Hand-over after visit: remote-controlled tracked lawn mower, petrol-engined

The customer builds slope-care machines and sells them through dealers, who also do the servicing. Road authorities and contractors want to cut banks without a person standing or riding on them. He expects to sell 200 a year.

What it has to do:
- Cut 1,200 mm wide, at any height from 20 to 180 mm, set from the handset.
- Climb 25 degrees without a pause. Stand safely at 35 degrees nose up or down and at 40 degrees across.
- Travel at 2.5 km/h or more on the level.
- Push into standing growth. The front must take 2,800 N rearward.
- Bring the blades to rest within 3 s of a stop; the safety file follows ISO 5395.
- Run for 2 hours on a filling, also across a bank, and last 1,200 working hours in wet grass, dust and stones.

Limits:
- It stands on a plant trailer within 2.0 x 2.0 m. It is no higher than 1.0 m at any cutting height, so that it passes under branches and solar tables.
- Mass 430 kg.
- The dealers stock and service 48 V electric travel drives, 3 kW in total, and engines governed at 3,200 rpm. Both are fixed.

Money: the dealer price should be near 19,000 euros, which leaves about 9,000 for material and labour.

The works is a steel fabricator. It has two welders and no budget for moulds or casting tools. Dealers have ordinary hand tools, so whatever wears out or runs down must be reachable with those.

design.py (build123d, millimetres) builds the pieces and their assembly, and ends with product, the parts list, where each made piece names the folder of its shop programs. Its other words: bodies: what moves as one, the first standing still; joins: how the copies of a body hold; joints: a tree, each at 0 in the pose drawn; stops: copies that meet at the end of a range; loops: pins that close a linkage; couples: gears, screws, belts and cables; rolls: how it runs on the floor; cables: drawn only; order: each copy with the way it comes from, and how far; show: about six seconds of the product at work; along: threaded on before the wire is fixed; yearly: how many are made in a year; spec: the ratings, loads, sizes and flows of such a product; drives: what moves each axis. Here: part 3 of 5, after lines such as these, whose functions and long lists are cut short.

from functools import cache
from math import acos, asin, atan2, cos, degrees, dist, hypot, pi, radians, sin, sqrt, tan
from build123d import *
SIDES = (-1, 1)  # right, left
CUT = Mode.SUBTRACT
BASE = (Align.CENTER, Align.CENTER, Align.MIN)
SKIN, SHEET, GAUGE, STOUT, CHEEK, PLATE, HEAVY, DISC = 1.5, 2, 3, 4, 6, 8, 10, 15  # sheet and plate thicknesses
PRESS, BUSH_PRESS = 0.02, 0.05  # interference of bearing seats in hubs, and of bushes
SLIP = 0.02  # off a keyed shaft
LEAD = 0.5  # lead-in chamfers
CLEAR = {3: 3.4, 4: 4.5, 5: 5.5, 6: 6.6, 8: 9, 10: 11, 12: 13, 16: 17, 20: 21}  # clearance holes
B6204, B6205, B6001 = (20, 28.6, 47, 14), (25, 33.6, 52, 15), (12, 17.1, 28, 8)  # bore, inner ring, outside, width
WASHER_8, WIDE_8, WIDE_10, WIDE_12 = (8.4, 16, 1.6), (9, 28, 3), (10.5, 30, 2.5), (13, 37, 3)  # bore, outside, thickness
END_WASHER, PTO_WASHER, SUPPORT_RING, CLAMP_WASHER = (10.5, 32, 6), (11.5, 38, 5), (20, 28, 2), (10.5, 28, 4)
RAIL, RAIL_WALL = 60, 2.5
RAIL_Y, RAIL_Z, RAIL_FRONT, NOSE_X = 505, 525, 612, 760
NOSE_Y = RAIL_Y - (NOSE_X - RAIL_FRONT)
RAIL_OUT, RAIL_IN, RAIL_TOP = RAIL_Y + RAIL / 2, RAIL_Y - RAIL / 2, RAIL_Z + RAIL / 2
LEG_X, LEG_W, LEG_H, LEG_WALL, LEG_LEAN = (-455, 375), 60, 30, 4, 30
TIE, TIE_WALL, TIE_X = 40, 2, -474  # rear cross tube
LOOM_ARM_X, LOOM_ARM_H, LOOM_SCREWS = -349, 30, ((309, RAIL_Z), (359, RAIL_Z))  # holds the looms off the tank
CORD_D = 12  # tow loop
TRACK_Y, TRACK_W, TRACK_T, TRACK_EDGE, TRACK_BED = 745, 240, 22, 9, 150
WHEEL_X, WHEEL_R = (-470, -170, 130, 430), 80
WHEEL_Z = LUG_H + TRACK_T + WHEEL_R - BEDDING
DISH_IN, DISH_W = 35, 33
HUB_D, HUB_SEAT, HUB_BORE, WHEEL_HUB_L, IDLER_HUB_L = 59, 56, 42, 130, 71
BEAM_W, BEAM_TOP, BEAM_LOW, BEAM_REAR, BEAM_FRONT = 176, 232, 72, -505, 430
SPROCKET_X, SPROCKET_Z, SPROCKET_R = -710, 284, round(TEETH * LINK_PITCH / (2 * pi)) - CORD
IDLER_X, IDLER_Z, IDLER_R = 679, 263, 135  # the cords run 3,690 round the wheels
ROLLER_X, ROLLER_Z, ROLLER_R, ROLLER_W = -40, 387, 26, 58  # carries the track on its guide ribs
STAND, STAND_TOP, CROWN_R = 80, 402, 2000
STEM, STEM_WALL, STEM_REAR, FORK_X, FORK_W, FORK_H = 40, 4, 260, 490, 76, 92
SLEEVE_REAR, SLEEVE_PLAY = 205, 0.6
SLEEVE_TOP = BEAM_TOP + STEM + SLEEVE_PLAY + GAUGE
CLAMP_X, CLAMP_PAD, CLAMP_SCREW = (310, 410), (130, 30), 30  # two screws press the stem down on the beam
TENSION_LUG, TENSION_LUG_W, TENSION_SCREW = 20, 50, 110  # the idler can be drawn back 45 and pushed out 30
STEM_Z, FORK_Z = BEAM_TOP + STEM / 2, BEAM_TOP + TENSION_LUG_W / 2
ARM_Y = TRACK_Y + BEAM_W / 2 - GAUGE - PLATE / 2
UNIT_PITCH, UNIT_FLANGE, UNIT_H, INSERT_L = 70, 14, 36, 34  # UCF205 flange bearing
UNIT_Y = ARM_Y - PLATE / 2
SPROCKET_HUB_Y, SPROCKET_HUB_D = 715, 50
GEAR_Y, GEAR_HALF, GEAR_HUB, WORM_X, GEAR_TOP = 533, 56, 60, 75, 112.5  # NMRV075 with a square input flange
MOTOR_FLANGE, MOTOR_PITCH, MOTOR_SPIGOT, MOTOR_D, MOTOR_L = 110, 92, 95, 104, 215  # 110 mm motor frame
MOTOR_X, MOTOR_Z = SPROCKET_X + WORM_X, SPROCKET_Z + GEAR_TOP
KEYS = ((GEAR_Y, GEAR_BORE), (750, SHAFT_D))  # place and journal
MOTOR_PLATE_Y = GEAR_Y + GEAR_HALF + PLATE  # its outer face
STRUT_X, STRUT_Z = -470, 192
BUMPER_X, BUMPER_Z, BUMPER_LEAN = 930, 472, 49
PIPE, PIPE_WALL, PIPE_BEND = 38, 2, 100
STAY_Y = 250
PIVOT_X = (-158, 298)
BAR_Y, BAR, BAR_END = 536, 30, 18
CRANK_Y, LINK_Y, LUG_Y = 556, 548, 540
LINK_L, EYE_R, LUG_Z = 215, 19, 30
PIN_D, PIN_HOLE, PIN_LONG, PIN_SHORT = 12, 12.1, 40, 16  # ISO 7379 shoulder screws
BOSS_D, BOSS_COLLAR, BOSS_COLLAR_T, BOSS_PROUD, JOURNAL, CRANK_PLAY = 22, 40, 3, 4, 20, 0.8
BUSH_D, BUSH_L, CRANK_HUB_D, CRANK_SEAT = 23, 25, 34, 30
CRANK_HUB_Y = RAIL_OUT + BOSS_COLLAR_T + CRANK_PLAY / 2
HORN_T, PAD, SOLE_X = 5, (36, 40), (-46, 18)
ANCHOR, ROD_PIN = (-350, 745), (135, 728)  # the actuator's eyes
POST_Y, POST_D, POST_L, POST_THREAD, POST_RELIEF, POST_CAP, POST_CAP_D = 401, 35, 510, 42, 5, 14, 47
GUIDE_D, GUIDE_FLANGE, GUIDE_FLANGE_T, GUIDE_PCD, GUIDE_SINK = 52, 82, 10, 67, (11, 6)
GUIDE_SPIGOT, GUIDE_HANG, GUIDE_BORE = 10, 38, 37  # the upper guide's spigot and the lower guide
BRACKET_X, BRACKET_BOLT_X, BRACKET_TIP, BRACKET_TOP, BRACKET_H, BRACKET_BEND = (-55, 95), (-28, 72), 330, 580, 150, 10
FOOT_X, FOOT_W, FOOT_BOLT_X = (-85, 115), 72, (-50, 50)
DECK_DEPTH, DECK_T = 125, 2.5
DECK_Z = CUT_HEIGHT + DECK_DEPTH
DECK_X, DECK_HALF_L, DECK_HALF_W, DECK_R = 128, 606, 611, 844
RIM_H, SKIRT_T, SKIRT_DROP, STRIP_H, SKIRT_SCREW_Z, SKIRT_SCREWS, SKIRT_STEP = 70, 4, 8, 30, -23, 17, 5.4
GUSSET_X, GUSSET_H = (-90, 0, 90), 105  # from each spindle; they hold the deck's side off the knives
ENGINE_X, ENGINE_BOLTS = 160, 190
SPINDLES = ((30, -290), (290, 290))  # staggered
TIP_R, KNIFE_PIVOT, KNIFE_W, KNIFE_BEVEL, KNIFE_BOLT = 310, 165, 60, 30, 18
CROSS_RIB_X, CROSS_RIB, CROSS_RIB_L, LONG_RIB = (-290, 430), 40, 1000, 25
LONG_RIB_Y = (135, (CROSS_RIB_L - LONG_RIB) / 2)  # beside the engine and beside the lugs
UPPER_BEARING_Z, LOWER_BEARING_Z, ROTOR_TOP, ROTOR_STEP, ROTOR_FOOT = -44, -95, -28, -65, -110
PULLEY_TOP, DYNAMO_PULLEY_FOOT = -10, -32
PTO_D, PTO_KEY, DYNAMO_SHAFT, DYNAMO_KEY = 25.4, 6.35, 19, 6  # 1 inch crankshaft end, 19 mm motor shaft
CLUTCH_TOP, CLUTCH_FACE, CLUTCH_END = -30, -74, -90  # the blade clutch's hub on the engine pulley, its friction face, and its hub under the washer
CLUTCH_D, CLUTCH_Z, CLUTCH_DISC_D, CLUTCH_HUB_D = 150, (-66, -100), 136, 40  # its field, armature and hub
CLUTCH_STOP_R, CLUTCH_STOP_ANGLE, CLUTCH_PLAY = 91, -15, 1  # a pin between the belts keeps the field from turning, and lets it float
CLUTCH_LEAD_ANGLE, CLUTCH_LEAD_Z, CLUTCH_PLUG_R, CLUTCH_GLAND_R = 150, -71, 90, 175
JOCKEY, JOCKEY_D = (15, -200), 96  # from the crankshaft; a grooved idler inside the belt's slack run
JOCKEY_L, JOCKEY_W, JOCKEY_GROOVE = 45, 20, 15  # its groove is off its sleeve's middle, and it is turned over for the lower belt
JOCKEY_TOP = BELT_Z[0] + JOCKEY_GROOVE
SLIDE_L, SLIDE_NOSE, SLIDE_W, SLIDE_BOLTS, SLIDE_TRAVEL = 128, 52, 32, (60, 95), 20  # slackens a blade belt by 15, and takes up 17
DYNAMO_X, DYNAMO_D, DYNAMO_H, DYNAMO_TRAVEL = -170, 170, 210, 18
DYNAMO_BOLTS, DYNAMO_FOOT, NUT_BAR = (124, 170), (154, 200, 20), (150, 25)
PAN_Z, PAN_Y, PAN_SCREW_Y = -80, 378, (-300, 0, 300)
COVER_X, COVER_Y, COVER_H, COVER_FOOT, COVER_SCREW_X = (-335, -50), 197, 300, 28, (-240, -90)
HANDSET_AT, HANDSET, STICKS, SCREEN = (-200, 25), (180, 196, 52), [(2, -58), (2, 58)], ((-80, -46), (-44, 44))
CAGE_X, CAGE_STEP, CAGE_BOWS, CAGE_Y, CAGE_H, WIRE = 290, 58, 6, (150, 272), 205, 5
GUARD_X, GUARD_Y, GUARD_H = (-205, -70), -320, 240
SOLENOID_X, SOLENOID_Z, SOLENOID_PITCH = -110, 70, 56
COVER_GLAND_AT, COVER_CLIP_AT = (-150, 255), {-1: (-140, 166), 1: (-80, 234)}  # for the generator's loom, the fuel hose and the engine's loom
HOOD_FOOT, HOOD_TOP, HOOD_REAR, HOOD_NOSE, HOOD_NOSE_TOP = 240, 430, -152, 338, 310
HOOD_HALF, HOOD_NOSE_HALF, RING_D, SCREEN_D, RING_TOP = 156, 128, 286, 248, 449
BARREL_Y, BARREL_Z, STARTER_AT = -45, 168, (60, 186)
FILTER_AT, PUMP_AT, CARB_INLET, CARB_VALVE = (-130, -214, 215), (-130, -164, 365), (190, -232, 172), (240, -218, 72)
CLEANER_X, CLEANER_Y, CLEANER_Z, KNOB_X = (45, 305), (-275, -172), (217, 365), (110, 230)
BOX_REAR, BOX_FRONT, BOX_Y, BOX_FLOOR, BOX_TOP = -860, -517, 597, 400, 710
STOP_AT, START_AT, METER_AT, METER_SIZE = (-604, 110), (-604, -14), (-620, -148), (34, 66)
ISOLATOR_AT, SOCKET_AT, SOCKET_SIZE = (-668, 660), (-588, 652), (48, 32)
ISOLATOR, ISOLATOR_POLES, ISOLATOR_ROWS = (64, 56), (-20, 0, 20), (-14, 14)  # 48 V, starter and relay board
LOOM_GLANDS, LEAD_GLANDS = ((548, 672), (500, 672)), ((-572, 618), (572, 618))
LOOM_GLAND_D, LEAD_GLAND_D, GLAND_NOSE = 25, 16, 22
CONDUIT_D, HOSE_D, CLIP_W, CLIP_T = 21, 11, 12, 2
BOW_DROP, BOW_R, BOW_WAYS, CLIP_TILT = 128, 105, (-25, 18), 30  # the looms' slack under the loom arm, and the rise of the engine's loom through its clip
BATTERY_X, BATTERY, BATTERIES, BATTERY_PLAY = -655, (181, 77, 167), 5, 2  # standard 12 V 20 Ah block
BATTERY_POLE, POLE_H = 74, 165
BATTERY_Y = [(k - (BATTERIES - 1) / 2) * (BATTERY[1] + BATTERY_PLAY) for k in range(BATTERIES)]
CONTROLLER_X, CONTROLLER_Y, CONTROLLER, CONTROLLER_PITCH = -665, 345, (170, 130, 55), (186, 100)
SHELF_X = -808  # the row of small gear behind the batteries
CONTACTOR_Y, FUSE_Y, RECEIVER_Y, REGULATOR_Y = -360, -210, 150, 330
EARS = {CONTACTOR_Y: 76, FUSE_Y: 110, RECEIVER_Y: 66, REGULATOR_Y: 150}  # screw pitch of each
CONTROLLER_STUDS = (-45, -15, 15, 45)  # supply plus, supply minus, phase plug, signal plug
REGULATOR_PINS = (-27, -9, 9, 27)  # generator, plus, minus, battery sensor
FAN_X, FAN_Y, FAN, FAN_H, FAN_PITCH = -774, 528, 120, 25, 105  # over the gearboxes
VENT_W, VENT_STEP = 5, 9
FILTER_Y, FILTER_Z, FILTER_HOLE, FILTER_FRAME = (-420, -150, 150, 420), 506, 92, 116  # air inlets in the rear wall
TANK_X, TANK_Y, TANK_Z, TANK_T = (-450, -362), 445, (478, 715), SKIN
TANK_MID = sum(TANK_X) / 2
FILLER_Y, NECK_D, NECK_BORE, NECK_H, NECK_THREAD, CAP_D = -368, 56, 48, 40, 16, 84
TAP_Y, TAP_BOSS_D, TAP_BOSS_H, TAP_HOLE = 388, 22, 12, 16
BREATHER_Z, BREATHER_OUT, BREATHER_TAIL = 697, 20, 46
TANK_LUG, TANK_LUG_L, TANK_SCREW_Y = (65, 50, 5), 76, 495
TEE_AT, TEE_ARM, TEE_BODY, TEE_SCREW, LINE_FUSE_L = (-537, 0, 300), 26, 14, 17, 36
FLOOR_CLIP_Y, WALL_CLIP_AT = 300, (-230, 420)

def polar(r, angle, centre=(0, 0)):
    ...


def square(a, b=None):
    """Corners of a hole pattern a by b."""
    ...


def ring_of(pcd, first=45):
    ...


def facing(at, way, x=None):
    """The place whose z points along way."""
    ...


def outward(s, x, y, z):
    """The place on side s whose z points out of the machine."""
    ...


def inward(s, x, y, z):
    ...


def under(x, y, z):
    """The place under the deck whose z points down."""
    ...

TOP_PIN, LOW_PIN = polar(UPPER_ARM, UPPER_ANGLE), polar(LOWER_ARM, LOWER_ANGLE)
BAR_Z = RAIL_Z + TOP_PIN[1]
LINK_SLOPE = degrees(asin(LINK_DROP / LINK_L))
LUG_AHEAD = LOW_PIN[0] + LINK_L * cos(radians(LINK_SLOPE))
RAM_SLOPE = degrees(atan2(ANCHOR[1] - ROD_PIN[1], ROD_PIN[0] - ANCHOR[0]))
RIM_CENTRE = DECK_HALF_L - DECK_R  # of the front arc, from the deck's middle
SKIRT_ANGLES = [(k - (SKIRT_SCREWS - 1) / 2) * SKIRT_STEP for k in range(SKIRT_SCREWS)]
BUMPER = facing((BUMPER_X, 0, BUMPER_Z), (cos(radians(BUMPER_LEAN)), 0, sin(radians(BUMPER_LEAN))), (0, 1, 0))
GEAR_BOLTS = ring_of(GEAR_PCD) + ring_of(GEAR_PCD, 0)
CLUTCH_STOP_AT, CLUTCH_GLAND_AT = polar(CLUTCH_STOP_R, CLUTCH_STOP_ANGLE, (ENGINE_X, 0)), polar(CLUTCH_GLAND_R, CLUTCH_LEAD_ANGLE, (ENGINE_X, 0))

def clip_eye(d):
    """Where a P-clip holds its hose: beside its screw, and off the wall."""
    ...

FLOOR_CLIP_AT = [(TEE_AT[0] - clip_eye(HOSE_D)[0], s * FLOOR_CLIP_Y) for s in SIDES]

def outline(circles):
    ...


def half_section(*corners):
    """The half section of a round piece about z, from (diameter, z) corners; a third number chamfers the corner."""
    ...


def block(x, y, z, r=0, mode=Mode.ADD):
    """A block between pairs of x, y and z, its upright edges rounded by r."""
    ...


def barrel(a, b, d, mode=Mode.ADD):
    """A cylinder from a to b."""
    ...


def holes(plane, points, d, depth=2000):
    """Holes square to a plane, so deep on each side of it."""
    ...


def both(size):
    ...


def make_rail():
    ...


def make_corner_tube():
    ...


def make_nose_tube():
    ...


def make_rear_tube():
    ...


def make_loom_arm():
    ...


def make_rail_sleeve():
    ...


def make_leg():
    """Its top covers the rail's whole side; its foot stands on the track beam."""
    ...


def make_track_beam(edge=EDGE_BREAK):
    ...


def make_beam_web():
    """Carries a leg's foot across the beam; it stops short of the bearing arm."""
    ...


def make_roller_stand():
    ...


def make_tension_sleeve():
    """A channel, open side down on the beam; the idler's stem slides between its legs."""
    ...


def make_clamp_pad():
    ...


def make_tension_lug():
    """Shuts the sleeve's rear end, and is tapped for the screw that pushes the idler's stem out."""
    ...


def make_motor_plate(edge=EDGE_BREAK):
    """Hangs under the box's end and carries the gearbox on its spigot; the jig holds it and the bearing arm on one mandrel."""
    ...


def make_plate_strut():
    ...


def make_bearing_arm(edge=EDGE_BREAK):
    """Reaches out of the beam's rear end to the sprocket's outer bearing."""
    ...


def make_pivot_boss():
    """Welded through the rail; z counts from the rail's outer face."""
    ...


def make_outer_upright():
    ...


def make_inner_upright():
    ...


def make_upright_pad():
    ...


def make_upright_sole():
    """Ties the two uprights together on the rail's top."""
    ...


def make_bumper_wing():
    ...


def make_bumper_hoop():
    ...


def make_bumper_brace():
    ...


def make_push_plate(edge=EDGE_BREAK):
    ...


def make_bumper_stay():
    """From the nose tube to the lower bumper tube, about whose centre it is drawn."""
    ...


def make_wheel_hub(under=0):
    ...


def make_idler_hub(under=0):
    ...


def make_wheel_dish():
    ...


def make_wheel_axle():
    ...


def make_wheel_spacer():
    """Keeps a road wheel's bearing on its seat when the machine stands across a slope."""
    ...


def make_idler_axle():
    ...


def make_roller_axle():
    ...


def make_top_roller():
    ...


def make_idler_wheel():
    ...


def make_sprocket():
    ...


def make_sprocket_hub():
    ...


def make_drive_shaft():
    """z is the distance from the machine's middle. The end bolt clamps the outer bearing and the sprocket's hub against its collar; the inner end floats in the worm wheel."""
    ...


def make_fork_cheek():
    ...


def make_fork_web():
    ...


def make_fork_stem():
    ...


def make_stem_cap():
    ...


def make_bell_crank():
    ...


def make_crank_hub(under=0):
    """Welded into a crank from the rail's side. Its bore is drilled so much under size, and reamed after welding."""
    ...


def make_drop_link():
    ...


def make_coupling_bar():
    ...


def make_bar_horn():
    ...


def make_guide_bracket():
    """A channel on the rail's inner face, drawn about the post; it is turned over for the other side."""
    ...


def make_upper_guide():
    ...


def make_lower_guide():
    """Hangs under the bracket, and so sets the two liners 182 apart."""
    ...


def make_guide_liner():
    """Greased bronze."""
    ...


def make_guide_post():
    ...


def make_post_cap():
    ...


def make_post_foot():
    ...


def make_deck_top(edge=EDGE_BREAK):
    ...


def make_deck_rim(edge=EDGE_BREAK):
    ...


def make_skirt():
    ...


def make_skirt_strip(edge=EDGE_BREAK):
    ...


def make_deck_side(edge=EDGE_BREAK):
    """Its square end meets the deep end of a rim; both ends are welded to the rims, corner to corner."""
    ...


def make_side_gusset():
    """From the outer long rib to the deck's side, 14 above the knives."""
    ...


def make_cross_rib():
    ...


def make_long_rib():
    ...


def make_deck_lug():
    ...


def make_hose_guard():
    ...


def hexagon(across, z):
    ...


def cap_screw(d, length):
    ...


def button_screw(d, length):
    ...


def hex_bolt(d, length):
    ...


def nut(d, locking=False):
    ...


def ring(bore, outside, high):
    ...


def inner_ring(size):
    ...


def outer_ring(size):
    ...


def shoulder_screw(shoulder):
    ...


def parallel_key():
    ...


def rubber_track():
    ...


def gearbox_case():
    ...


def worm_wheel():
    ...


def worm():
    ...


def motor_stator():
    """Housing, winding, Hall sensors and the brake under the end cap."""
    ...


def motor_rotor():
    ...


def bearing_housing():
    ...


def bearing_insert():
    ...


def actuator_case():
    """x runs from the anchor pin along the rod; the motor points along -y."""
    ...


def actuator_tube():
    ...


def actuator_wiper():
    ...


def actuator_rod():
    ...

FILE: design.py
@cache
def clutch_field():
    """Stands still on the rotor's hub, with the brake plate, a slotted tab for the stop pin, and the coil's socket."""
    (top, foot), bore, coil, wall, slot = CLUTCH_Z, CLUTCH_HUB_D + 0.1, CLUTCH_DISC_D - 11, CLUTCH_D - 6, PIN_D + CLUTCH_PLAY
    with BuildPart() as field:
        revolve(half_section((bore + 12, foot), (CLUTCH_D, foot, 2), (CLUTCH_D, top), (120, top), (120, CLUTCH_FACE + 5.5), (wall, CLUTCH_FACE + 5.5), (wall, foot + 4), (coil, foot + 4),
                             (coil, CLUTCH_FACE - 6.5), (bore, CLUTCH_FACE - 6.5), (bore, CLUTCH_END + 3.1), (bore + 12, CLUTCH_END + 3.1)), Axis.Z)
        with BuildSketch(Plane.XY.offset(top).rotated((0, 0, CLUTCH_STOP_ANGLE))):
            add(outline([(wall / 2, 18, 0), (wall / 2, -18, 0), (CLUTCH_STOP_R + 2, 0, 14)]))
            with Locations((CLUTCH_STOP_R, 0)):
                SlotOverall(slot + 4, slot, mode=CUT)
        extrude(amount=-GAUGE)
        barrel(*[(*polar(r, CLUTCH_LEAD_ANGLE), CLUTCH_LEAD_Z) for r in (wall / 2 + 1, CLUTCH_PLUG_R)], 9)
    return field.part


def hood_form(inset, shoulder):
    """The blower hood, so far inside its skin."""
    knee = 130
    with BuildPart() as hood:
        with BuildSketch(Plane.XY.offset(HOOD_FOOT)):
            rear, nose = HOOD_REAR + 88, HOOD_NOSE - 32
            add(outline([(rear, HOOD_HALF - 88, 88 - inset), (rear, 88 - HOOD_HALF, 88 - inset), (40, 400 - HOOD_HALF, 400 - inset), (nose, 32 - HOOD_NOSE_HALF, 32 - inset),
                         (nose, HOOD_NOSE_HALF - 32, 32 - inset), (40, HOOD_HALF - 400, 400 - inset)]))
        extrude(amount=HOOD_TOP - HOOD_FOOT)
        extrude(Plane.XZ * hood_side(knee, -inset), 2 * HOOD_HALF, both=True, mode=Mode.INTERSECT)
        fillet(hood.edges().filter_by(lambda e: min(v.Z for v in e.vertices()) > HOOD_FOOT + 1 and abs((e @ 0).Y + (e @ 1).Y) + abs((e @ 0.5).X - knee + 60) // 150 > 1e-3), shoulder)
    return hood.part


def hood_side(knee, proud):
    """The hood seen from the side: flat under the fan screen, then curving down over the cylinder."""
    with BuildSketch() as side:
        with BuildLine():
            top = Line((HOOD_REAR - 20, HOOD_TOP + proud), (knee - 50, HOOD_TOP + proud))
            slope = TangentArc(top @ 1, (HOOD_NOSE + 20, HOOD_NOSE_TOP + proud), tangent=(1, 0))
            Polyline(slope @ 1, (HOOD_NOSE + 20, HOOD_FOOT - 20), (HOOD_REAR - 20, HOOD_FOOT - 20), top @ 0)
        make_face()
    return side.sketch


@cache
def engine_hood():
    with BuildPart() as panel:  # the raised panel down the nose
        with BuildSketch(Plane.XY.offset(HOOD_NOSE_TOP)):
            add(outline([(100, 108, 0), (100, -108, 0), (HOOD_NOSE - 36, -72, 8), (HOOD_NOSE - 36, 72, 8)]))
        extrude(amount=HOOD_TOP - HOOD_NOSE_TOP + 20)
        extrude(Plane.XZ * hood_side(130, 9), 2 * HOOD_HALF, both=True, mode=Mode.INTERSECT)
    with BuildPart() as hood:
        add(hood_form(0, 24))
        add(panel.part)
        revolve(half_section((0, HOOD_TOP - 22), (RING_D + 18, HOOD_TOP - 22), (RING_D + 14, HOOD_TOP + 2), (RING_D + 2, RING_TOP - 9), (0, RING_TOP - 9)), Axis.Z)
        add(hood_form(4, 20), mode=CUT)
        barrel((0, 0, HOOD_TOP - 40), (0, 0, RING_TOP), SCREEN_D - 6, CUT)
        block((-150, 150), both(2 * HOOD_HALF - 4), (HOOD_FOOT, HOOD_FOOT + 4), 86)  # backing plate
        barrel((0, 0, HOOD_FOOT), (0, 0, HOOD_FOOT + 4), 60, CUT)
    return hood.part


@cache
def screen_ring():
    with BuildPart() as part:
        revolve(half_section((SCREEN_D, RING_TOP - 9), (RING_D, RING_TOP - 9), (RING_D, RING_TOP - 5), (RING_D - 10, RING_TOP), (SCREEN_D + 6, RING_TOP), (SCREEN_D, RING_TOP - 3)), Axis.Z)
    return part.part


@cache
def fan_screen():
    with BuildPart() as screen:
        with BuildSketch(Plane.XY.offset(RING_TOP - 9)):
            for r in range(SCREEN_D // 2, 36, -11):
                Circle(r)
                Circle(r - 3.5, mode=CUT)
        extrude(amount=4)
        with Locations((0, 0, RING_TOP - 5.5)), PolarLocations(74, 12):
            Box(97, 5, 7)
        revolve(half_section((0, RING_TOP - 9), (64, RING_TOP - 9), (64, RING_TOP + 1, 3), (0, RING_TOP + 1)), Axis.Z)
    return screen.part


@cache
def valve_cover():
    with BuildPart() as cover:
        with BuildSketch(Plane.YZ.offset(326)):
            with Locations((BARREL_Y - 8, BARREL_Z + 2)):
                RectangleRounded(146, 134, 16)
        extrude(amount=10)
        with BuildSketch(Plane.YZ.offset(336)):
            with Locations((BARREL_Y - 8, BARREL_Z + 2)):
                RectangleRounded(130, 112, 18)
        extrude(amount=36, taper=8)
        fillet(cover.faces().sort_by(Axis.X)[-1].edges(), 8)
        with BuildSketch(Plane.YZ.offset(372)):
            with Locations((BARREL_Y - 8, BARREL_Z + 2)):
                RectangleRounded(84, 44, 6)
        extrude(amount=-2, mode=CUT)
        for y, z in square(126, 116):
            barrel((336, BARREL_Y - 8 + y, BARREL_Z + 2 + z), (345, BARREL_Y - 8 + y, BARREL_Z + 2 + z), 13)
    return cover.part


@cache
def air_cleaner():
    middle = sum(CLEANER_Y) / 2
    with BuildPart() as cleaner:
        block(CLEANER_X, CLEANER_Y, CLEANER_Z, 24)
        fillet(cleaner.faces().sort_by(Axis.Z)[-1].edges(), 14)
        block((CLEANER_X[0] + 14, CLEANER_X[1] - 14), (CLEANER_Y[0] + 8, CLEANER_Y[1] - 4), (CLEANER_Z[0] - 14, CLEANER_Z[0]), 20)
        with BuildSketch(Plane.XY.offset(CLEANER_Z[1])):  # the raised rib under the knobs
            with Locations((sum(KNOB_X) / 2, middle)):
                SlotCenterToCenter(KNOB_X[1] - KNOB_X[0], 50)
        extrude(amount=3, taper=30)
        for x in KNOB_X:
            barrel((x, middle, CLEANER_Z[1]), (x, middle, CLEANER_Z[1] + 17), 42)
            with Locations((x, middle, CLEANER_Z[1] + 12)), PolarLocations(25, 6):
                Cylinder(7, 16, mode=CUT)
    return cleaner.part


@cache
def carburettor():
    top = CLEANER_Z[0] - 14
    with BuildPart() as carb:
        block((208, 274), (-250, -178), (150, top), 8)
        barrel((240, -218, 104), (240, -218, 150), 58)
        barrel(CARB_VALVE, (*CARB_VALVE[:2], 104), 22)  # shuts the fuel off unless it has current
        barrel(CARB_INLET, (292, *CARB_INLET[1:]), 12)
        block((278, 284), (-256, -190), (160, 184), 2)
        for x in (220, 262):
            barrel((x, -250, 180), (x, -258, 180), 13)
    return carb.part


@cache
def governor_plate():
    """Carries the governor's lever and spring, the fuel pump and the filter."""
    x, y, z = FILTER_AT
    with BuildPart() as plate:
        block((-200, -37), (-145, -139), (120, 228), 2)
        block((-155, -120), (-145, -139), (228, PUMP_AT[2]))
        block((x - 12, x + 12), (y + 18, -145), (z - 9, z + 9))
        block((-92, -80), (-172, -145), (104, 196), 2)
        barrel((-86, -164, 180), (-186, -164, 150), 14)
        barrel((-178, -145, 160), (-178, -216, 160), 48)
        for at in ((-60, 210), (-60, 138), (-112, 132)):
            barrel((at[0], -145, at[1]), (at[0], -153, at[1]), 14)
    return plate.part


@cache
def fuel_pump():
    x, y, z = PUMP_AT
    with BuildPart() as pump:
        barrel((x, -145, z), (x, -150, z), 18)
        barrel((x, -150, z), (x, y - 14, z), 58)
        barrel((x, y - 14, z), (x, y - 24, z), 30)
        barrel((x, y, z), (x - 44, y, z), 8)
        barrel((x, y, z), (x, y, z - 44), 8)
    return pump.part


@cache
def fuel_filter():
    x, y, z = FILTER_AT
    with BuildPart() as part:
        barrel((x - 38, y, z), (x + 38, y, z), 36)
        fillet(part.edges().filter_by(GeomType.CIRCLE), 8)
        barrel((x - 58, y, z), (x + 58, y, z), 8)
    return part.part


@cache
def muffler():
    y, z = sum(CAGE_Y) / 2, 112
    with BuildPart() as part:
        barrel((150, y, z), (402, y, z), 104)
        fillet(part.edges().filter_by(GeomType.CIRCLE), 12)
        barrel((276, y, z), (276, y, z + 34), 30)
        barrel((276, BARREL_Y + 92, z + 34), (276, y, z + 34), 34)
        barrel((333, y, z - 8), (333, y + 56, z - 8), 26)
        barrel((333, y + 20, z - 8), (333, y + 56, z - 8), 22, CUT)
    return part.part


@cache
def starter_motor():
    x, y = STARTER_AT
    with BuildPart() as starter:
        barrel((x, y, 96), (x, y, 232), 76)
        barrel((x, y, 232), (x, y, 268), 50)
        block((37, 43), (139, y), (100, 226))
        barrel((x, y, 120), (x, y + 52, 120), 8)  # terminal stud
    return starter.part


@cache
def dipstick():
    with BuildPart() as stick:
        barrel((-120, 192, 300), (-120, 192, 330), 56)
        fillet(stick.faces().sort_by(Axis.Z)[-1].edges(), 6)
        with Locations((-120, 192, 312)), PolarLocations(31, 12):
            Cylinder(5, 24, mode=CUT)
    return stick.part


@cache
def oil_tube():
    with BuildPart() as tube:
        barrel((-120, 192, 100), (-120, 192, 300), 26)
        barrel((-120, 192, 112), (-40, 150, 112), 22)
        block((-43, -37), (139, 158), (96, 128))
    return tube.part


@cache
def generator_stator():
    with BuildPart() as stator:
        block(both(DYNAMO_FOOT[0]), both(DYNAMO_FOOT[1]), (0, DYNAMO_FOOT[2]), 14)
        revolve(half_section((0, 20), (DYNAMO_D - 30, 20), (DYNAMO_D, 40), (DYNAMO_D, DYNAMO_H, 14), (0, DYNAMO_H)), Axis.Z)
        with Locations((0, 0, 120)), PolarLocations(DYNAMO_D / 2, 18, 10):
            Box(10, 8, 130, mode=CUT)  # cooling ribs
        block(both(60), (DYNAMO_D / 2 - 10, DYNAMO_D / 2 + 26), (130, 180), 4)  # terminal box
        barrel((0, 0, 0), (0, 0, 190), 25.1, CUT)
        barrel((0, 0, 49.9), (0, 0, 160.1), 101, CUT)
        holes(Plane.XY, square(*DYNAMO_BOLTS), CLEAR[8], DYNAMO_FOOT[2])
    return stator.part


@cache
def generator_rotor():
    foot = DYNAMO_PULLEY_FOOT + 1
    with BuildPart() as rotor:
        revolve(half_section((8, foot), (DYNAMO_SHAFT - SLIP, foot, LEAD), (DYNAMO_SHAFT - SLIP, PULLEY_TOP), (25, PULLEY_TOP), (25, 50), (100, 50), (100, 160), (25, 160), (25, 188), (0, 188),
                             (0, foot + 22), (8, foot + 22)), Axis.Z)
        block((DYNAMO_SHAFT / 2 - 3, DYNAMO_SHAFT / 2 + DYNAMO_KEY / 2 - 0.3), both(DYNAMO_KEY), (foot + 2, PULLEY_TOP - 1))  # its key
    return rotor.part


@cache
def starter_solenoid():
    with BuildPart() as solenoid:
        block(both(SOLENOID_PITCH + 16), both(24), (0, 2), 5)
        barrel((0, -26, 21), (0, 22, 21), 40)
        block(both(42), (22, 38), (4, 42), 4)
        for s in SIDES:
            barrel((s * 12, 38, 26), (s * 12, 54, 26), 16)  # stud in its rubber boot
        block(both(14), (38, 46), (8, 14))  # coil plug
        holes(Plane.XY, [(s * SOLENOID_PITCH / 2, 0) for s in SIDES], CLEAR[4], 3)
    return solenoid.part


@cache
def handset():
    with BuildPart() as case:
        block(both(HANDSET[0]), both(HANDSET[1]), (0, HANDSET[2]), 30)
        chamfer(case.faces().sort_by(Axis.Z)[-1].edges(), 10)
        fillet(case.faces().sort_by(Axis.Z)[0].edges(), 8)
        block((80, 112), both(84), (14, 26), 12)  # carrying handle
        block((91, 103), both(62), (10, 30), 5, CUT)
        block(*SCREEN, (HANDSET[2] - 2, HANDSET[2]), 2, CUT)
        block((-26, 26), both(40), (HANDSET[2], HANDSET[2] + 3), 5)
        holes(Plane.XY.offset(HANDSET[2]), STICKS, 56, 8)
        for y in (-74, -52, 52, 74):
            barrel((58, y, HANDSET[2] - 8), (72, y, HANDSET[2] + 14), 5)  # toggle switches
    return case.part


@cache
def handset_stick():
    with BuildPart() as stick:
        revolve(half_section((0, -8), (56, -8), (56, 1), (48, 1), (44, -4), (22, -4), (10, 3), (6, 3), (6, 14), (11, 14), (11, 25, 1), (0, 25)), Axis.Z)
    return stick.part


@cache
def handset_screen():
    with BuildPart() as screen:
        block(*SCREEN, (HANDSET[2] - 2, HANDSET[2]), 2)
    return screen.part


# ---------------------------------------------------------------- electrics and fuel fittings
@cache
def battery():
    with BuildPart() as case:
        block(both(BATTERY[0]), both(BATTERY[1]), (0, BATTERY[2]), 4)
        for s in SIDES:  # the poles lie in recesses
            block((s * (BATTERY_POLE - 14), s * BATTERY[0]), both(28), (POLE_H - 12, BATTERY[2]), mode=CUT)
            barrel((s * BATTERY_POLE, 0, POLE_H - 12), (s * BATTERY_POLE, 0, POLE_H), 14)
    return case.part


def ears(pitch, wide):
    """The foot of a small unit, with two screw holes along y."""
    block(both(wide), both(pitch + 12), (0, 3), 4)
    holes(Plane.XY, [(0, s * pitch / 2) for s in SIDES], CLEAR[4], 3)


@cache
def motor_controller():
    length, wide, high = CONTROLLER
    with BuildPart() as case:
        block(both(CONTROLLER_PITCH[0] + 12), both(wide), (0, 3), 4)
        block(both(length), both(wide), (3, high), 5)
        block((0, 70), both(70), (high, high + 12), 5)  # fan
        with Locations((35, 0, high + 12)), PolarLocations(20, 8):
            Box(20, 7, 8, mode=CUT)
        for y in CONTROLLER_STUDS:
            barrel((-60, y, high), (-60, y, high + 12), 14)
        holes(Plane.XY, square(*CONTROLLER_PITCH), CLEAR[4], 3)
    return case.part


@cache
def contactor():
    with BuildPart() as part:
        ears(EARS[CONTACTOR_Y], 40)
        barrel((0, 0, 3), (0, 0, 58), 58)
        for s in SIDES:
            barrel((0, s * 16, 58), (0, s * 16, 74), 8)
            barrel((s * 18, 0, 58), (s * 18, 0, 66), 4)
    return part.part


@cache
def fuse_holder():
    with BuildPart() as part:
        ears(EARS[FUSE_Y], 36)
        block(both(34), both(92), (3, 26), 4)
        block(both(22), both(40), (26, 34), 2)
        for s in SIDES:
            barrel((0, s * 32, 26), (0, s * 32, 42), 8)
    return part.part


@cache
def battery_sensor():
    with BuildPart() as part:
        ears(EARS[FUSE_Y], 36)
        block(both(34), both(92), (3, 26), 4)
        block(both(16), both(16), (26, 36), 1)  # plug
        for s in SIDES:
            barrel((0, s * 32, 26), (0, s * 32, 42), 8)
    return part.part


@cache
def receiver():
    with BuildPart() as part:
        ears(EARS[RECEIVER_Y], 30)
        block(both(34), both(52), (3, 18), 3)
        block(both(24), (-24, -14), (18, 22), 1)
    return part.part


@cache
def regulator():
    with BuildPart() as part:
        ears(EARS[REGULATOR_Y], 70)
        block(both(74), both(134), (3, 44), 4)
        with Locations(*[(x, -18, 44) for x in range(-27, 28, 9)]):
            Box(4, 98, 30, mode=CUT)  # cooling ribs
        for x in REGULATOR_PINS:
            barrel((x, 50, 44), (x, 50, 56), 12)
    return part.part


@cache
def box_fan():
    with BuildPart() as fan:
        block(both(FAN), both(FAN), (0, FAN_H), 5)
        holes(Plane.XY, [(0, 0)], FAN - 6)
        Cylinder(22, FAN_H, align=BASE)
        with Locations((0, 0, FAN_H - 1.5)), PolarLocations(39.5, 4):
            Box(38, 6, 3)
        with Locations((0, 0, 11)), PolarLocations(37, 7):
            Box(34, 22, 1.5, rotation=(35, 0, 0))
        holes(Plane.XY, square(FAN_PITCH), CLEAR[4])
    return fan.part


@cache
def line_fuse():
    with BuildPart() as holder:
        revolve(half_section((0, -LINE_FUSE_L / 2), (14, -LINE_FUSE_L / 2, 3), (14, LINE_FUSE_L / 2, 3), (0, LINE_FUSE_L / 2)), Axis.Z)
    return holder.part


@cache
def aerial():
    with BuildPart() as part:
        revolve(half_section((0, -12), (10, -12, LEAD), (10, 0), (46, 0), (46, 8), (40, 15, 2), (0, 15)), Axis.Z)
    return part.part


def panel_button(head, high):
    with BuildPart() as button:
        revolve(half_section((0, -16), (22, -16, LEAD), (22, 0), (30, 0), (30, high - 14), (head - 5, high - 14), (head, high - 9), (head, high - 2), (head - 8, high), (0, high)), Axis.Z)
    return button.part


@cache
def stop_button():
    return panel_button(46, 34)


@cache
def start_button():
    return panel_button(42, 28)


@cache
def isolator_knob():
    with BuildPart() as knob:
        add(panel_button(50, 26))
        with Locations((0, 0, 26)):
            Box(42, 10, 14)
    return knob.part


@cache
def contact_block():
    with BuildPart() as part:
        revolve(half_section((22, 0), (36, 0), (36, 46, 2), (0, 46), (0, 17), (22, 17)), Axis.Z)
        for s in SIDES:
            barrel((0, s * 10, 46), (0, s * 10, 54), 7)
    return part.part


@cache
def isolator_switch():
    side, deep = ISOLATOR
    with BuildPart() as part:
        block(both(side), both(side), (0, deep), 6)
        barrel((0, 0, 0), (0, 0, 17), 22, CUT)
        for x in ISOLATOR_POLES:
            for y in ISOLATOR_ROWS:
                barrel((x, y, deep), (x, y, deep + 10), 10)
    return part.part


def snap_case(size, frame, deep, wall):
    """A case that snaps into a panel by two springy barbs."""
    with BuildPart() as case:
        block(both(frame[0]), both(frame[1]), (0, 4), 3)
        block(both(size[0]), both(size[1]), (-deep, 0))
        for s in SIDES:
            with BuildSketch(Plane.YZ):
                Polygon((s * size[1] / 2, -wall), (s * (size[1] / 2 + 0.6), -wall), (s * size[1] / 2, -wall - 6), align=None)
            extrude(amount=5, both=True)
            block(both(16), (s * (size[1] / 2 - 1.2), s * (size[1] / 2 - 3)), (-min(deep, 20), -0.5), mode=CUT)
    return case.part


@cache
def volt_meter():
    with BuildPart() as meter:
        add(snap_case(METER_SIZE, [v + 8 for v in METER_SIZE], 28, SKIN))
        block(both(METER_SIZE[0] - 8), both(METER_SIZE[1] - 10), (2.5, 4), 1, CUT)
    return meter.part


@cache
def charging_socket():
    """With its flap shut."""
    wide, high = SOCKET_SIZE
    with BuildPart() as socket:
        add(snap_case(SOCKET_SIZE, (wide + 8, high + 8), 28, SHEET))
        block(both(wide), both(high - 2), (4, 7), 4)
        barrel((4 - wide / 2, high / 2 - 1, 6), (wide / 2 - 4, high / 2 - 1, 6), 6)
        barrel((6, -2, 7), (6, -2, 11), 20)
    return socket.part


@cache
def air_filter():
    with BuildPart() as louvre:
        add(snap_case((FILTER_HOLE, FILTER_HOLE), (FILTER_FRAME, FILTER_FRAME), 12, SKIN))
        with GridLocations(0, VENT_STEP, 1, 9):
            Box(FILTER_HOLE - 8, VENT_W + 1, 40, mode=CUT)
    return louvre.part


@cache
def gland(d):
    with BuildPart() as part:
        hexagon(d + 5, (0, 5))
        revolve(half_section((0, -10), (d, -10, LEAD), (d, 5), (d + 4, 5), (d + 4, GLAND_NOSE, 3), (0, GLAND_NOSE)), Axis.Z)
        holes(Plane.XY, [(0, 0)], d - 8)
        if d == LOOM_GLAND_D:
            holes(Plane.XY.offset(GLAND_NOSE), [(0, 0)], CONDUIT_D, 15)
    return part.part


@cache
def thin_nut(d):
    with BuildPart() as part:
        hexagon(d + 6, (0, 5))
        holes(Plane.XY, [(0, 0)], d)
    return part.part


@cache
def p_clip(d):
    """Its screw stands at the origin, and its hose runs along x."""
    side, up = clip_eye(d)
    with BuildPart() as clip:
        block(both(CLIP_W), (-CLIP_W / 2, side), (0, CLIP_T))
        barrel((-CLIP_W / 2, side, up), (CLIP_W / 2, side, up), d + 2 * CLIP_T)
        barrel((-CLIP_W, side, up), (CLIP_W, side, up), d, CUT)
        holes(Plane.XY, [(0, 0)], CLEAR[5])
    return clip.part


@cache
def tow_loop():
    """A closed ring round the frame's tube."""
    corner = (RAIL / 2 - 2 * RAIL_WALL) * sqrt(2) + 2 * RAIL_WALL
    with BuildPart() as loop:
        Torus(corner + CORD_D / 2 - 0.02, CORD_D / 2)
    return loop.part


@cache
def fuel_cap():
    with BuildPart() as cap:
        revolve(half_section((NECK_D, -14), (CAP_D - 6, -14), (CAP_D, -8), (CAP_D, 10), (CAP_D - 14, 19), (26, 22), (0, 22), (0, 0), (NECK_D, 0)), Axis.Z)
    return cap.part


@cache
def cap_key():
    with BuildPart() as key:
        barrel((0, 0, 22), (0, 0, 26), 22)
        with BuildSketch(Plane.XZ):
            add(outline([(0, 58, 16), (-5, 26, 0), (5, 26, 0)]))
            with Locations((0, 64)):
                Circle(4, mode=CUT)
        extrude(amount=3.5, both=True)
    return key.part


@cache
def fuel_tap():
    with BuildPart() as tap:
        hexagon(17, (0, 8))
        revolve(half_section((0, -11), (10, -11, LEAD), (10, 8), (18, 8), (18, 32, 2), (8, 32), (8, 56), (0, 56)), Axis.Z)
        block((8, 20), both(6), (10, 34), 1)  # lever
        holes(Plane.XY, [(0, 0)], 5)
    return tap.part


@cache
def breather_valve():
    """A float shuts it while fuel stands over it; x points down, along its hose tail."""
    with BuildPart() as valve:
        hexagon(17, (0, 8))
        revolve(half_section((0, -11), (10, -11, LEAD), (10, 8), (14, 8), (14, BREATHER_OUT), (0, BREATHER_OUT)), Axis.Z)
        barrel((-12, 0, BREATHER_OUT), (28, 0, BREATHER_OUT), 22)
        barrel((28, 0, BREATHER_OUT), (BREATHER_TAIL, 0, BREATHER_OUT), 6)
        barrel((0, 0, -11), (0, 0, BREATHER_OUT), 5, CUT)
        barrel((-2, 0, BREATHER_OUT), (BREATHER_TAIL, 0, BREATHER_OUT), 4, CUT)
    return valve.part


@cache
def fuel_tee():
    back = -TEE_BODY / 2
    with BuildPart() as tee:
        Box(TEE_BODY, TEE_BODY, TEE_BODY)
        block((back, back + CLIP_T), both(TEE_BODY), (0, -TEE_SCREW - 7))  # fixing lug
        holes(Plane.YZ, [(0, -TEE_SCREW)], CLEAR[5])
        for d, mode in ((8, Mode.ADD), (5, CUT)):
            barrel((0, -TEE_ARM, 0), (0, TEE_ARM, 0), d, mode)
            barrel((0, 0, 0), (0, 0, TEE_ARM), d, mode)
    return tee.part


# ---------------------------------------------------------------- places; the right side comes first in every list
UP, DOWN, FORE, AFT = (0, 0, 1), (0, 0, -1), (1, 0, 0), (-1, 0, 0)
DECK, ENGINE, DYNAMO = Pos(0, 0, DECK_Z), Pos(ENGINE_X, 0, DECK_Z), Pos(DYNAMO_X, 0, DECK_Z)
OVER = {-1: Rot(X=180), 1: Location()}  # turned over for the right side
ROUND = {-1: Rot(Z=180), 1: Location()}
ENDS = (Location(), Rot(X=180))  # the two ends of an axle
WHEELS = [outward(1, x, s * TRACK_Y, WHEEL_Z) for s in SIDES for x in WHEEL_X]
IDLERS = [outward(s, IDLER_X, TRACK_Y, IDLER_Z) for s in SIDES]
ROLLERS = [outward(s, ROLLER_X, TRACK_Y, ROLLER_Z) for s in SIDES]
WHEEL_BEARINGS = [w * e * Pos(Z=length / 2 - B6204[3]) for group, length in ((WHEELS, WHEEL_HUB_L), (IDLERS, IDLER_HUB_L)) for w in group for e in ENDS]
ROLLER_BEARINGS = [w * e * Pos(Z=ROLLER_W / 2 - B6001[3]) for w in ROLLERS for e in ENDS]
AXLE_ENDS = [w * e * Pos(Z=half) for group, half in ((WHEELS, BEAM_W / 2), (IDLERS, FORK_W / 2 + CHEEK)) for w in group for e in ENDS]
SHAFTS = [outward(s, SPROCKET_X, 0, SPROCKET_Z) for s in SIDES]
SHAFT_ENDS = [a * Pos(Z=UNIT_Y - UNIT_H + INSERT_L) for a in SHAFTS]
UNITS = [inward(s, SPROCKET_X, UNIT_Y, SPROCKET_Z) for s in SIDES]
MOTORS = [Pos(MOTOR_X, s * GEAR_Y, MOTOR_Z) for s in SIDES]
CRANKS = [(s, x) for s in SIDES for x in PIVOT_X]

RAMS = [Pos(ANCHOR[0], s * BAR_Y, ANCHOR[1]) * Rot(Y=RAM_SLOPE) * OVER[s] for s in SIDES]
HORN_Y = (BAR + HORN_T) / 2
PIN_Y = CRANK_Y + PLATE / 2 + LEAD
LONG_PINS = [p for s in SIDES for p in (*[outward(s, x + TOP_PIN[0], PIN_Y, BAR_Z) for x in PIVOT_X], *[outward(s, x, BAR_Y + PIN_LONG / 2, z) for x, z in (ROD_PIN, ANCHOR)])]
SHORT_PINS = [p for s, x in CRANKS for p in (outward(s, x + LOW_PIN[0], PIN_Y, RAIL_Z + LOW_PIN[1]), outward(s, x + LUG_AHEAD, LINK_Y + CHEEK / 2 + LEAD, DECK_Z + LUG_Z))]
PIVOT_FACE = CRANK_HUB_Y + BUSH_L + CRANK_PLAY / 2
RIMS = [DECK * Pos(DECK_X + s * RIM_CENTRE, 0) * ROUND[s] for s in SIDES]
ROTORS = [DECK * Pos(x, y) for x, y in SPINDLES]
BLADES = [r * Rot(Z=turn) for r, turn in zip(ROTORS, (90, 0))]
KNIVES = [b * Rot(Z=turn) * Pos(KNIFE_PIVOT, 0) for b in BLADES for turn in (0, 180)]
SPINDLE_BEARINGS = [r * Pos(Z=z) for r in ROTORS for z in (UPPER_BEARING_Z, LOWER_BEARING_Z)]
BELT_SIDES = [ENGINE * Rot(Z=turn) for turn in (0, 180)]
JOCKEYS = [b * Pos(*JOCKEY) * Rot(Z=180) for b in BELT_SIDES]
FLIP = Rot(X=180)
JOCKEY_HUBS = [JOCKEYS[0] * Pos(Z=JOCKEY_TOP), JOCKEYS[1] * Pos(Z=JOCKEY_TOP - JOCKEY_L) * FLIP]
JACKS = [*JOCKEYS, DYNAMO * Pos(DYNAMO_FOOT[0] / 2 - SLIDE_L, 0)]  # the third pushes the generator's foot
HANDSET_PLACE = DECK * Pos(*HANDSET_AT, COVER_H)
FLOOR = Pos(0, 0, BOX_FLOOR)
KERBS = [FLOOR * Pos(BATTERY_X + s * (BATTERY[0] / 2 + BATTERY_PLAY), 0) * ROUND[s] for s in SIDES]
SWITCH_END = Plane.XZ.offset(BOX_Y).location
GLANDS = {d: [facing((BOX_FRONT, y, z), FORE) for y, z in spots] for d, spots in ((LOOM_GLAND_D, LOOM_GLANDS), (LEAD_GLAND_D, LEAD_GLANDS))}
GLANDS[LOOM_GLAND_D].append(DECK * outward(1, COVER_GLAND_AT[0], COVER_Y, COVER_GLAND_AT[1]))
GLANDS[LEAD_GLAND_D].append(DECK * Pos(*CLUTCH_GLAND_AT))
CLUTCH_STOP = under(*CLUTCH_STOP_AT, -DECK_T)
BUTTONS = [Pos(*STOP_AT, BOX_TOP), Pos(*START_AT, BOX_TOP)]
SOLENOID = facing((SOLENOID_X, COVER_Y, DECK_Z + SOLENOID_Z), (0, 1, 0), AFT)
FILLER = Pos(TANK_MID, FILLER_Y, TANK_Z[1])
UPPER_GUIDES = [Pos(0, s * POST_Y, BRACKET_TOP) for s in SIDES]
LOWER_GUIDES = [Pos(0, s * POST_Y, BRACKET_TOP - BRACKET_H) * FLIP for s in SIDES]
PAN_NUTS = [under(x, y, -DECK_T - CROSS_RIB) for x in CROSS_RIB_X for y in PAN_SCREW_Y]
LINE_FUSES = [facing((BATTERY_X - BATTERY_POLE, BATTERY_Y[-1] - 45, 620), (0, -1, 0)),  # in the leads of the board, the volt meter and the charging socket
              Pos(CONTROLLER_X - 60, CONTROLLER_STUDS[0] - CONTROLLER_Y, 560), Pos(SHELF_X + 28, FUSE_Y - 32, 500)]
TAPS = [facing((TANK_MID, s * TAP_Y, TANK_Z[0]), DOWN, FORE) for s in SIDES]
BREATHERS = [facing((TANK_X[0], s * TAP_Y, BREATHER_Z), AFT, DOWN) for s in SIDES]
TEE_SEAT = (TEE_AT[0] - TEE_BODY / 2, 0, TEE_AT[2] - TEE_SCREW)
COVER_CLIPS = [DECK * outward(s, COVER_CLIP_AT[s][0], COVER_Y, COVER_CLIP_AT[s][1]) for s in SIDES]
HOSE_CLIPS = [*[facing((x, y, BOX_FLOOR - SHEET), DOWN, (0, 1, 0)) for x, y in FLOOR_CLIP_AT], facing((BOX_FRONT, *WALL_CLIP_AT), FORE, (0, 1, 0)), COVER_CLIPS[0]]
LOOM_CLIPS = [*[facing((LOOM_ARM_X, y, z), FORE, UP) for y, z in LOOM_SCREWS], COVER_CLIPS[1] * Rot(Z=-CLIP_TILT)]

if __name__ == "__main__":
    assembly = Compound(children=[
        # frame
        *[Pos(0, s * RAIL_Y, RAIL_Z) * OVER[s] * make_rail() for s in SIDES],  # Rail
        *[Pos((RAIL_FRONT + NOSE_X) / 2, s * (RAIL_Y + NOSE_Y) / 2, RAIL_Z) * Rot(Z=45 * s - 90) * make_corner_tube() for s in SIDES],  # Corner tube
        Pos(NOSE_X, 0, RAIL_Z) * Rot(Z=-90) * make_nose_tube(),  # Nose tube-1
        Pos(TIE_X, 0, RAIL_Z) * make_rear_tube(),  # Rear tube-1
        *[p * make_rail_sleeve() for s in SIDES for p in (*[outward(s, x, RAIL_Y, RAIL_Z) for x in BRACKET_BOLT_X], Pos(TANK_MID, s * TANK_SCREW_Y, RAIL_Z))],  # Rail sleeve
        Pos(LOOM_ARM_X, 0) * make_loom_arm(),  # Loom arm-1
        facing((RAIL_FRONT + 40, RAIL_Y - 40, RAIL_Z), (1, -1, 0)) * tow_loop(),  # Tow loop-1
        *[Pos(x, s * RAIL_OUT, RAIL_Z) * ROUND[s] * Rot(X=LEG_LEAN) * make_leg() for s in SIDES for x in LEG_X],  # Leg
        *[Pos(0, s * TRACK_Y) * make_track_beam() for s in SIDES],  # Track beam
        *[Pos(x, s * TRACK_Y, BEAM_TOP - GAUGE) * ROUND[s] * make_beam_web() for s in SIDES for x in LEG_X],  # Beam web
        *[Pos(ROLLER_X, s * TRACK_Y, BEAM_TOP) * make_roller_stand() for s in SIDES],  # Roller stand
        *[Pos(0, s * TRACK_Y) * make_tension_sleeve() for s in SIDES],  # Tension sleeve
        *[Pos(sum(CLAMP_X) / 2, s * TRACK_Y, SLEEVE_TOP) * make_clamp_pad() for s in SIDES],  # Clamp pad
        *[Pos(SLEEVE_REAR, s * TRACK_Y, FORK_Z) * make_tension_lug() for s in SIDES],  # Tension lug
        *[Pos(SPROCKET_X, s * (MOTOR_PLATE_Y - PLATE / 2), SPROCKET_Z) * make_motor_plate() for s in SIDES],  # Motor plate
        *[outward(s, STRUT_X, MOTOR_PLATE_Y, STRUT_Z) * make_plate_strut() for s in SIDES],  # Plate strut
        *[Pos(SPROCKET_X, s * ARM_Y, SPROCKET_Z) * make_bearing_arm() for s in SIDES],  # Bearing arm
        *[outward(s, x, RAIL_OUT, RAIL_Z) * make_pivot_boss() for s, x in CRANKS],  # Pivot boss
        *[Pos(ANCHOR[0], s * (BAR_Y + HORN_Y), ANCHOR[1]) * make_outer_upright() for s in SIDES],  # Outer upright
        *[Pos(ANCHOR[0], s * (BAR_Y - HORN_Y), ANCHOR[1]) * make_inner_upright() for s in SIDES],  # Inner upright
        *[Pos(ANCHOR[0] - 24, s * (BAR_Y + BAR / 2 + RAIL_OUT) / 2, RAIL_Z) * make_upright_pad() for s in SIDES],  # Upright pad
        *[Pos(ANCHOR[0], s * BAR_Y, RAIL_TOP) * make_upright_sole() for s in SIDES],  # Upright sole
        # bumper
        *[BUMPER * Rot(Y=90 - 90 * s) * make_bumper_wing() for s in SIDES],  # Bumper wing
        BUMPER * make_bumper_hoop(),  # Bumper hoop-1
        BUMPER * make_bumper_brace(),  # Bumper brace-1
        BUMPER * Pos(Z=PIPE / 2) * make_push_plate(),  # Push plate-1
        *[Pos(BUMPER_X, s * STAY_Y, BUMPER_Z) * make_bumper_stay() for s in SIDES],  # Bumper stay
        # running gear
        *[Pos(0, s * TRACK_Y) * rubber_track() for s in SIDES],  # Track
        *[w * make_wheel_hub() for w in WHEELS],  # Wheel hub
        *[w * e * Pos(Z=DISH_IN) * make_wheel_dish() for w in WHEELS for e in ENDS],  # Wheel dish
        *[w * make_wheel_axle() for w in WHEELS],  # Wheel axle
        *[w * e * Pos(Z=WHEEL_HUB_L / 2) * make_wheel_spacer() for w in WHEELS for e in ENDS],  # Wheel spacer
        *[w * make_idler_hub() for w in IDLERS],  # Idler hub
        *[w * make_idler_wheel() for w in IDLERS],  # Idler wheel
        *[w * make_idler_axle() for w in IDLERS],  # Idler axle
        *[w * e * Pos(Z=IDLER_HUB_L / 2) * ring(SUPPORT_RING[0] + 0.1, *SUPPORT_RING[1:]) for w in IDLERS for e in ENDS],  # Idler ring
        *[p * inner_ring(B6204) for p in WHEEL_BEARINGS],  # Wheel bearing 2RS inner ring
        *[p * outer_ring(B6204) for p in WHEEL_BEARINGS],  # Wheel bearing 2RS outer ring
        *[p * ring(*WIDE_10) for p in AXLE_ENDS],  # Axle washer
        *[p * Pos(Z=WIDE_10[2]) * cap_screw(10, 25) for p in AXLE_ENDS],  # Axle screw, thread lock
        *[w * make_top_roller() for w in ROLLERS],  # Top roller
        *[w * make_roller_axle() for w in ROLLERS],  # Roller axle
        *[p * inner_ring(B6001) for p in ROLLER_BEARINGS],  # Roller bearing 2RS inner ring
        *[p * outer_ring(B6001) for p in ROLLER_BEARINGS],  # Roller bearing 2RS outer ring
        *[w * e * Pos(Z=STAND / 2) * cap_screw(6, 16) for w in ROLLERS for e in ENDS],  # Roller screw, thread lock
        *[Pos(IDLER_X, s * TRACK_Y + e * (FORK_W + CHEEK) / 2, IDLER_Z) * make_fork_cheek() for s in SIDES for e in SIDES],  # Fork cheek
        *[Pos(FORK_X, s * TRACK_Y, FORK_Z) * make_fork_web() for s in SIDES],  # Fork web
        *[facing((STEM_REAR, s * TRACK_Y, STEM_Z), FORE, UP) * make_fork_stem() for s in SIDES],  # Fork stem
        *[Pos(STEM_REAR - HEAVY, s * TRACK_Y, STEM_Z) * make_stem_cap() for s in SIDES],  # Stem cap
        *[facing((STEM_REAR - HEAVY - TENSION_SCREW, s * TRACK_Y, FORK_Z), AFT, UP) * hex_bolt(16, TENSION_SCREW) for s in SIDES],  # Tension screw
        *[facing((SLEEVE_REAR - TENSION_LUG, s * TRACK_Y, FORK_Z), AFT, UP) * nut(16) for s in SIDES],  # Tension nut
        *[Pos(x, s * TRACK_Y, BEAM_TOP + STEM + CLAMP_SCREW) * hex_bolt(10, CLAMP_SCREW) for s in SIDES for x in CLAMP_X],  # Clamp screw
        *[Pos(x, s * TRACK_Y, SLEEVE_TOP + HEAVY) * nut(10) for s in SIDES for x in CLAMP_X],  # Clamp nut
        # track drives
        *[a * Pos(Z=TRACK_Y) * make_sprocket() for a in [outward(s, SPROCKET_X, 0, SPROCKET_Z) * Rot(Z=180) for s in SIDES]],  # Sprocket
        *[a * Pos(Z=SPROCKET_HUB_Y) * make_sprocket_hub() for a in SHAFTS],  # Sprocket hub
        *[a * make_drive_shaft() for a in SHAFTS],  # Drive shaft
        *[a * Pos(d / 2, 0, y) * parallel_key() for a in SHAFTS for y, d in KEYS],  # Shaft key
        *[p * ring(*WIDE_8) for p in SHAFT_ENDS],  # Shaft washer
        *[p * Pos(Z=WIDE_8[2]) * hex_bolt(8, 20) for p in SHAFT_ENDS],  # Shaft bolt, thread lock
        *[u * bearing_housing() for u in UNITS],  # Flange bearing housing
        *[u * bearing_insert() for u in UNITS],  # Flange bearing insert
        *[u * Pos(x, y, -PLATE) * FLIP * hex_bolt(10, 35) for u in UNITS for x, y in square(UNIT_PITCH)],  # Bearing bolt
        *[u * Pos(x, y, UNIT_FLANGE) * nut(10, True) for u in UNITS for x, y in square(UNIT_PITCH)],  # Bearing nut
        *[Pos(SPROCKET_X, s * GEAR_Y, SPROCKET_Z) * gearbox_case() for s in SIDES],  # Gearbox case
        *[a * Pos(Z=GEAR_Y) * worm_wheel() for a in SHAFTS],  # Worm wheel
        *[m * Pos(Z=-GEAR_TOP) * worm() for m in MOTORS],  # Worm
        *[a * Pos(x, y, MOTOR_PLATE_Y) * hex_bolt(8, 20) for a in SHAFTS for x, y in GEAR_BOLTS],  # Gearbox bolt, thread lock
        *[m * motor_stator() for m in MOTORS],  # Track motor stator
        *[m * motor_rotor() for m in MOTORS],  # Track motor rotor
        *[m * Pos(x, y, HEAVY) * cap_screw(8, 20) for m in MOTORS for x, y in square(MOTOR_PITCH)],  # Motor screw, thread lock
        # deck lift
        *[Pos(x, s * CRANK_Y, RAIL_Z) * make_bell_crank() for s, x in CRANKS],  # Bell crank
        *[outward(s, x, CRANK_HUB_Y, RAIL_Z) * make_crank_hub() for s, x in CRANKS],  # Crank hub
        *[outward(s, x, CRANK_HUB_Y, RAIL_Z) * ring(JOURNAL, BUSH_D + BUSH_PRESS, BUSH_L) for s, x in CRANKS],  # Crank bush
        *[outward(s, x, PIVOT_FACE, RAIL_Z) * ring(*WIDE_12) for s, x in CRANKS],  # Pivot washer
        *[outward(s, x, PIVOT_FACE + WIDE_12[2], RAIL_Z) * cap_screw(12, 120) for s, x in CRANKS],  # Pivot screw
        *[inward(s, x, RAIL_IN - BOSS_PROUD, RAIL_Z) * nut(12, True) for s, x in CRANKS],  # Pivot nut
        *[Pos(x + LOW_PIN[0], s * LINK_Y, RAIL_Z + LOW_PIN[1]) * Rot(Y=LINK_SLOPE) * make_drop_link() for s, x in CRANKS],  # Drop link
        *[Pos(PIVOT_X[0] + TOP_PIN[0], s * BAR_Y, BAR_Z) * make_coupling_bar() for s in SIDES],  # Coupling bar
        *[Pos(ROD_PIN[0], s * BAR_Y + e * HORN_Y, ROD_PIN[1]) * make_bar_horn() for s in SIDES for e in SIDES],  # Bar horn
        *[p * shoulder_screw(PIN_LONG) for p in LONG_PINS],  # Long pin
        *[p * Pos(Z=-PIN_LONG) * FLIP * nut(10, True) for p in LONG_PINS],  # Long pin nut
        *[p * shoulder_screw(PIN_SHORT) for p in SHORT_PINS],  # Short pin
        *[p * Pos(Z=-PIN_SHORT) * FLIP * nut(10, True) for p in SHORT_PINS],  # Short pin nut
        *[p * actuator_case() for p in RAMS],  # Actuator case
        *[p * actuator_tube() for p in RAMS],  # Actuator tube
        *[p * actuator_wiper() for p in RAMS],  # Actuator wiper
        *[p * actuator_rod() for p in RAMS],  # Actuator rod
        *[Pos(0, s * POST_Y, BRACKET_TOP - BRACKET_H / 2) * OVER[s] * make_guide_bracket() for s in SIDES],  # Guide bracket
        *[outward(s, x, RAIL_OUT, RAIL_Z) * cap_screw(10, 80) for s in SIDES for x in BRACKET_BOLT_X],  # Bracket screw
        *[inward(s, x, RAIL_IN - CHEEK, RAIL_Z) * nut(10, True) for s in SIDES for x in BRACKET_BOLT_X],  # Bracket nut
        *[g * make_upper_guide() for g in UPPER_GUIDES],  # Upper guide
        *[g * make_lower_guide() for g in LOWER_GUIDES],  # Lower guide
        *[g * Pos(Z=z) * make_guide_liner() for pair in zip(UPPER_GUIDES, LOWER_GUIDES) for g, z in zip(pair, (GUIDE_FLANGE_T, GUIDE_HANG))],  # Guide liner
        *[g * Pos(x, y, GUIDE_FLANGE_T - GUIDE_SINK[1]) * cap_screw(6, 10) for g in UPPER_GUIDES for x, y in ring_of(GUIDE_PCD, 0)],  # Upper guide screw, thread lock
        *[g * Pos(x, y, GUIDE_FLANGE_T) * cap_screw(6, 16) for g in LOWER_GUIDES for x, y in ring_of(GUIDE_PCD, 0)],  # Lower guide screw, thread lock
        *[DECK * Pos(0, s * POST_Y, HEAVY + POST_L / 2) * make_guide_post() for s in SIDES],  # Guide post
        *[DECK * Pos(0, s * POST_Y, HEAVY + POST_L) * make_post_cap() for s in SIDES],  # Post cap
        *[p * nut(20, True) for s in SIDES for p in (under(0, s * POST_Y, 0), DECK * Pos(0, s * POST_Y, HEAVY + POST_L + POST_CAP))],  # Post nut
        *[DECK * Pos(0, s * POST_Y) * make_post_foot() for s in SIDES],  # Post foot
        *[DECK * Pos(x, s * POST_Y, HEAVY) * ring(*CLAMP_WASHER) for s in SIDES for x in FOOT_BOLT_X],  # Foot washer
        *[DECK * Pos(x, s * POST_Y, HEAVY + CLAMP_WASHER[2]) * cap_screw(10, 30) for s in SIDES for x in FOOT_BOLT_X],  # Foot screw
        *[under(x, s * POST_Y, -DECK_T) * nut(10, True) for s in SIDES for x in FOOT_BOLT_X],  # Foot nut
        # deck
        DECK * make_deck_top(),  # Deck top-1
        *[r * make_deck_rim() for r in RIMS],  # Deck rim
        *[DECK * Pos(DECK_X, s * (DECK_HALF_W - STOUT / 2)) * ROUND[s] * make_deck_side() for s in SIDES],  # Deck side
        *[DECK * Pos(spindle + x, 0) * ROUND[s] * make_side_gusset() for s, (spindle, _) in zip(SIDES, SPINDLES) for x in GUSSET_X],  # Side gusset
        *[DECK * Pos(x, 0, -DECK_T - CROSS_RIB / 2) * make_cross_rib() for x in CROSS_RIB_X],  # Cross rib
        *[DECK * facing((CROSS_RIB_X[0] + CROSS_RIB / 2, s * y, -DECK_T - LONG_RIB / 2), FORE, UP) * make_long_rib() for y in LONG_RIB_Y for s in SIDES],  # Long rib
        *[DECK * Pos(x + LUG_AHEAD, s * LUG_Y, LUG_Z) * make_deck_lug() for s, x in CRANKS],  # Deck lug
        DECK * Pos(0, GUARD_Y) * make_hose_guard(),  # Hose guard-1
        *[r * make_skirt() for r in RIMS],  # Skirt
        *[r * make_skirt_strip() for r in RIMS],  # Skirt strip
        *[r * facing((*polar(DECK_R + SKIRT_T + SHEET, a), SKIRT_SCREW_Z), polar(1, a)) * button_screw(6, 16) for r in RIMS for a in SKIRT_ANGLES],  # Skirt screw
        *[r * facing((*polar(DECK_R - GAUGE - 0.02, a), SKIRT_SCREW_Z), polar(-1, a)) * nut(6, True) for r in RIMS for a in SKIRT_ANGLES],  # Skirt nut
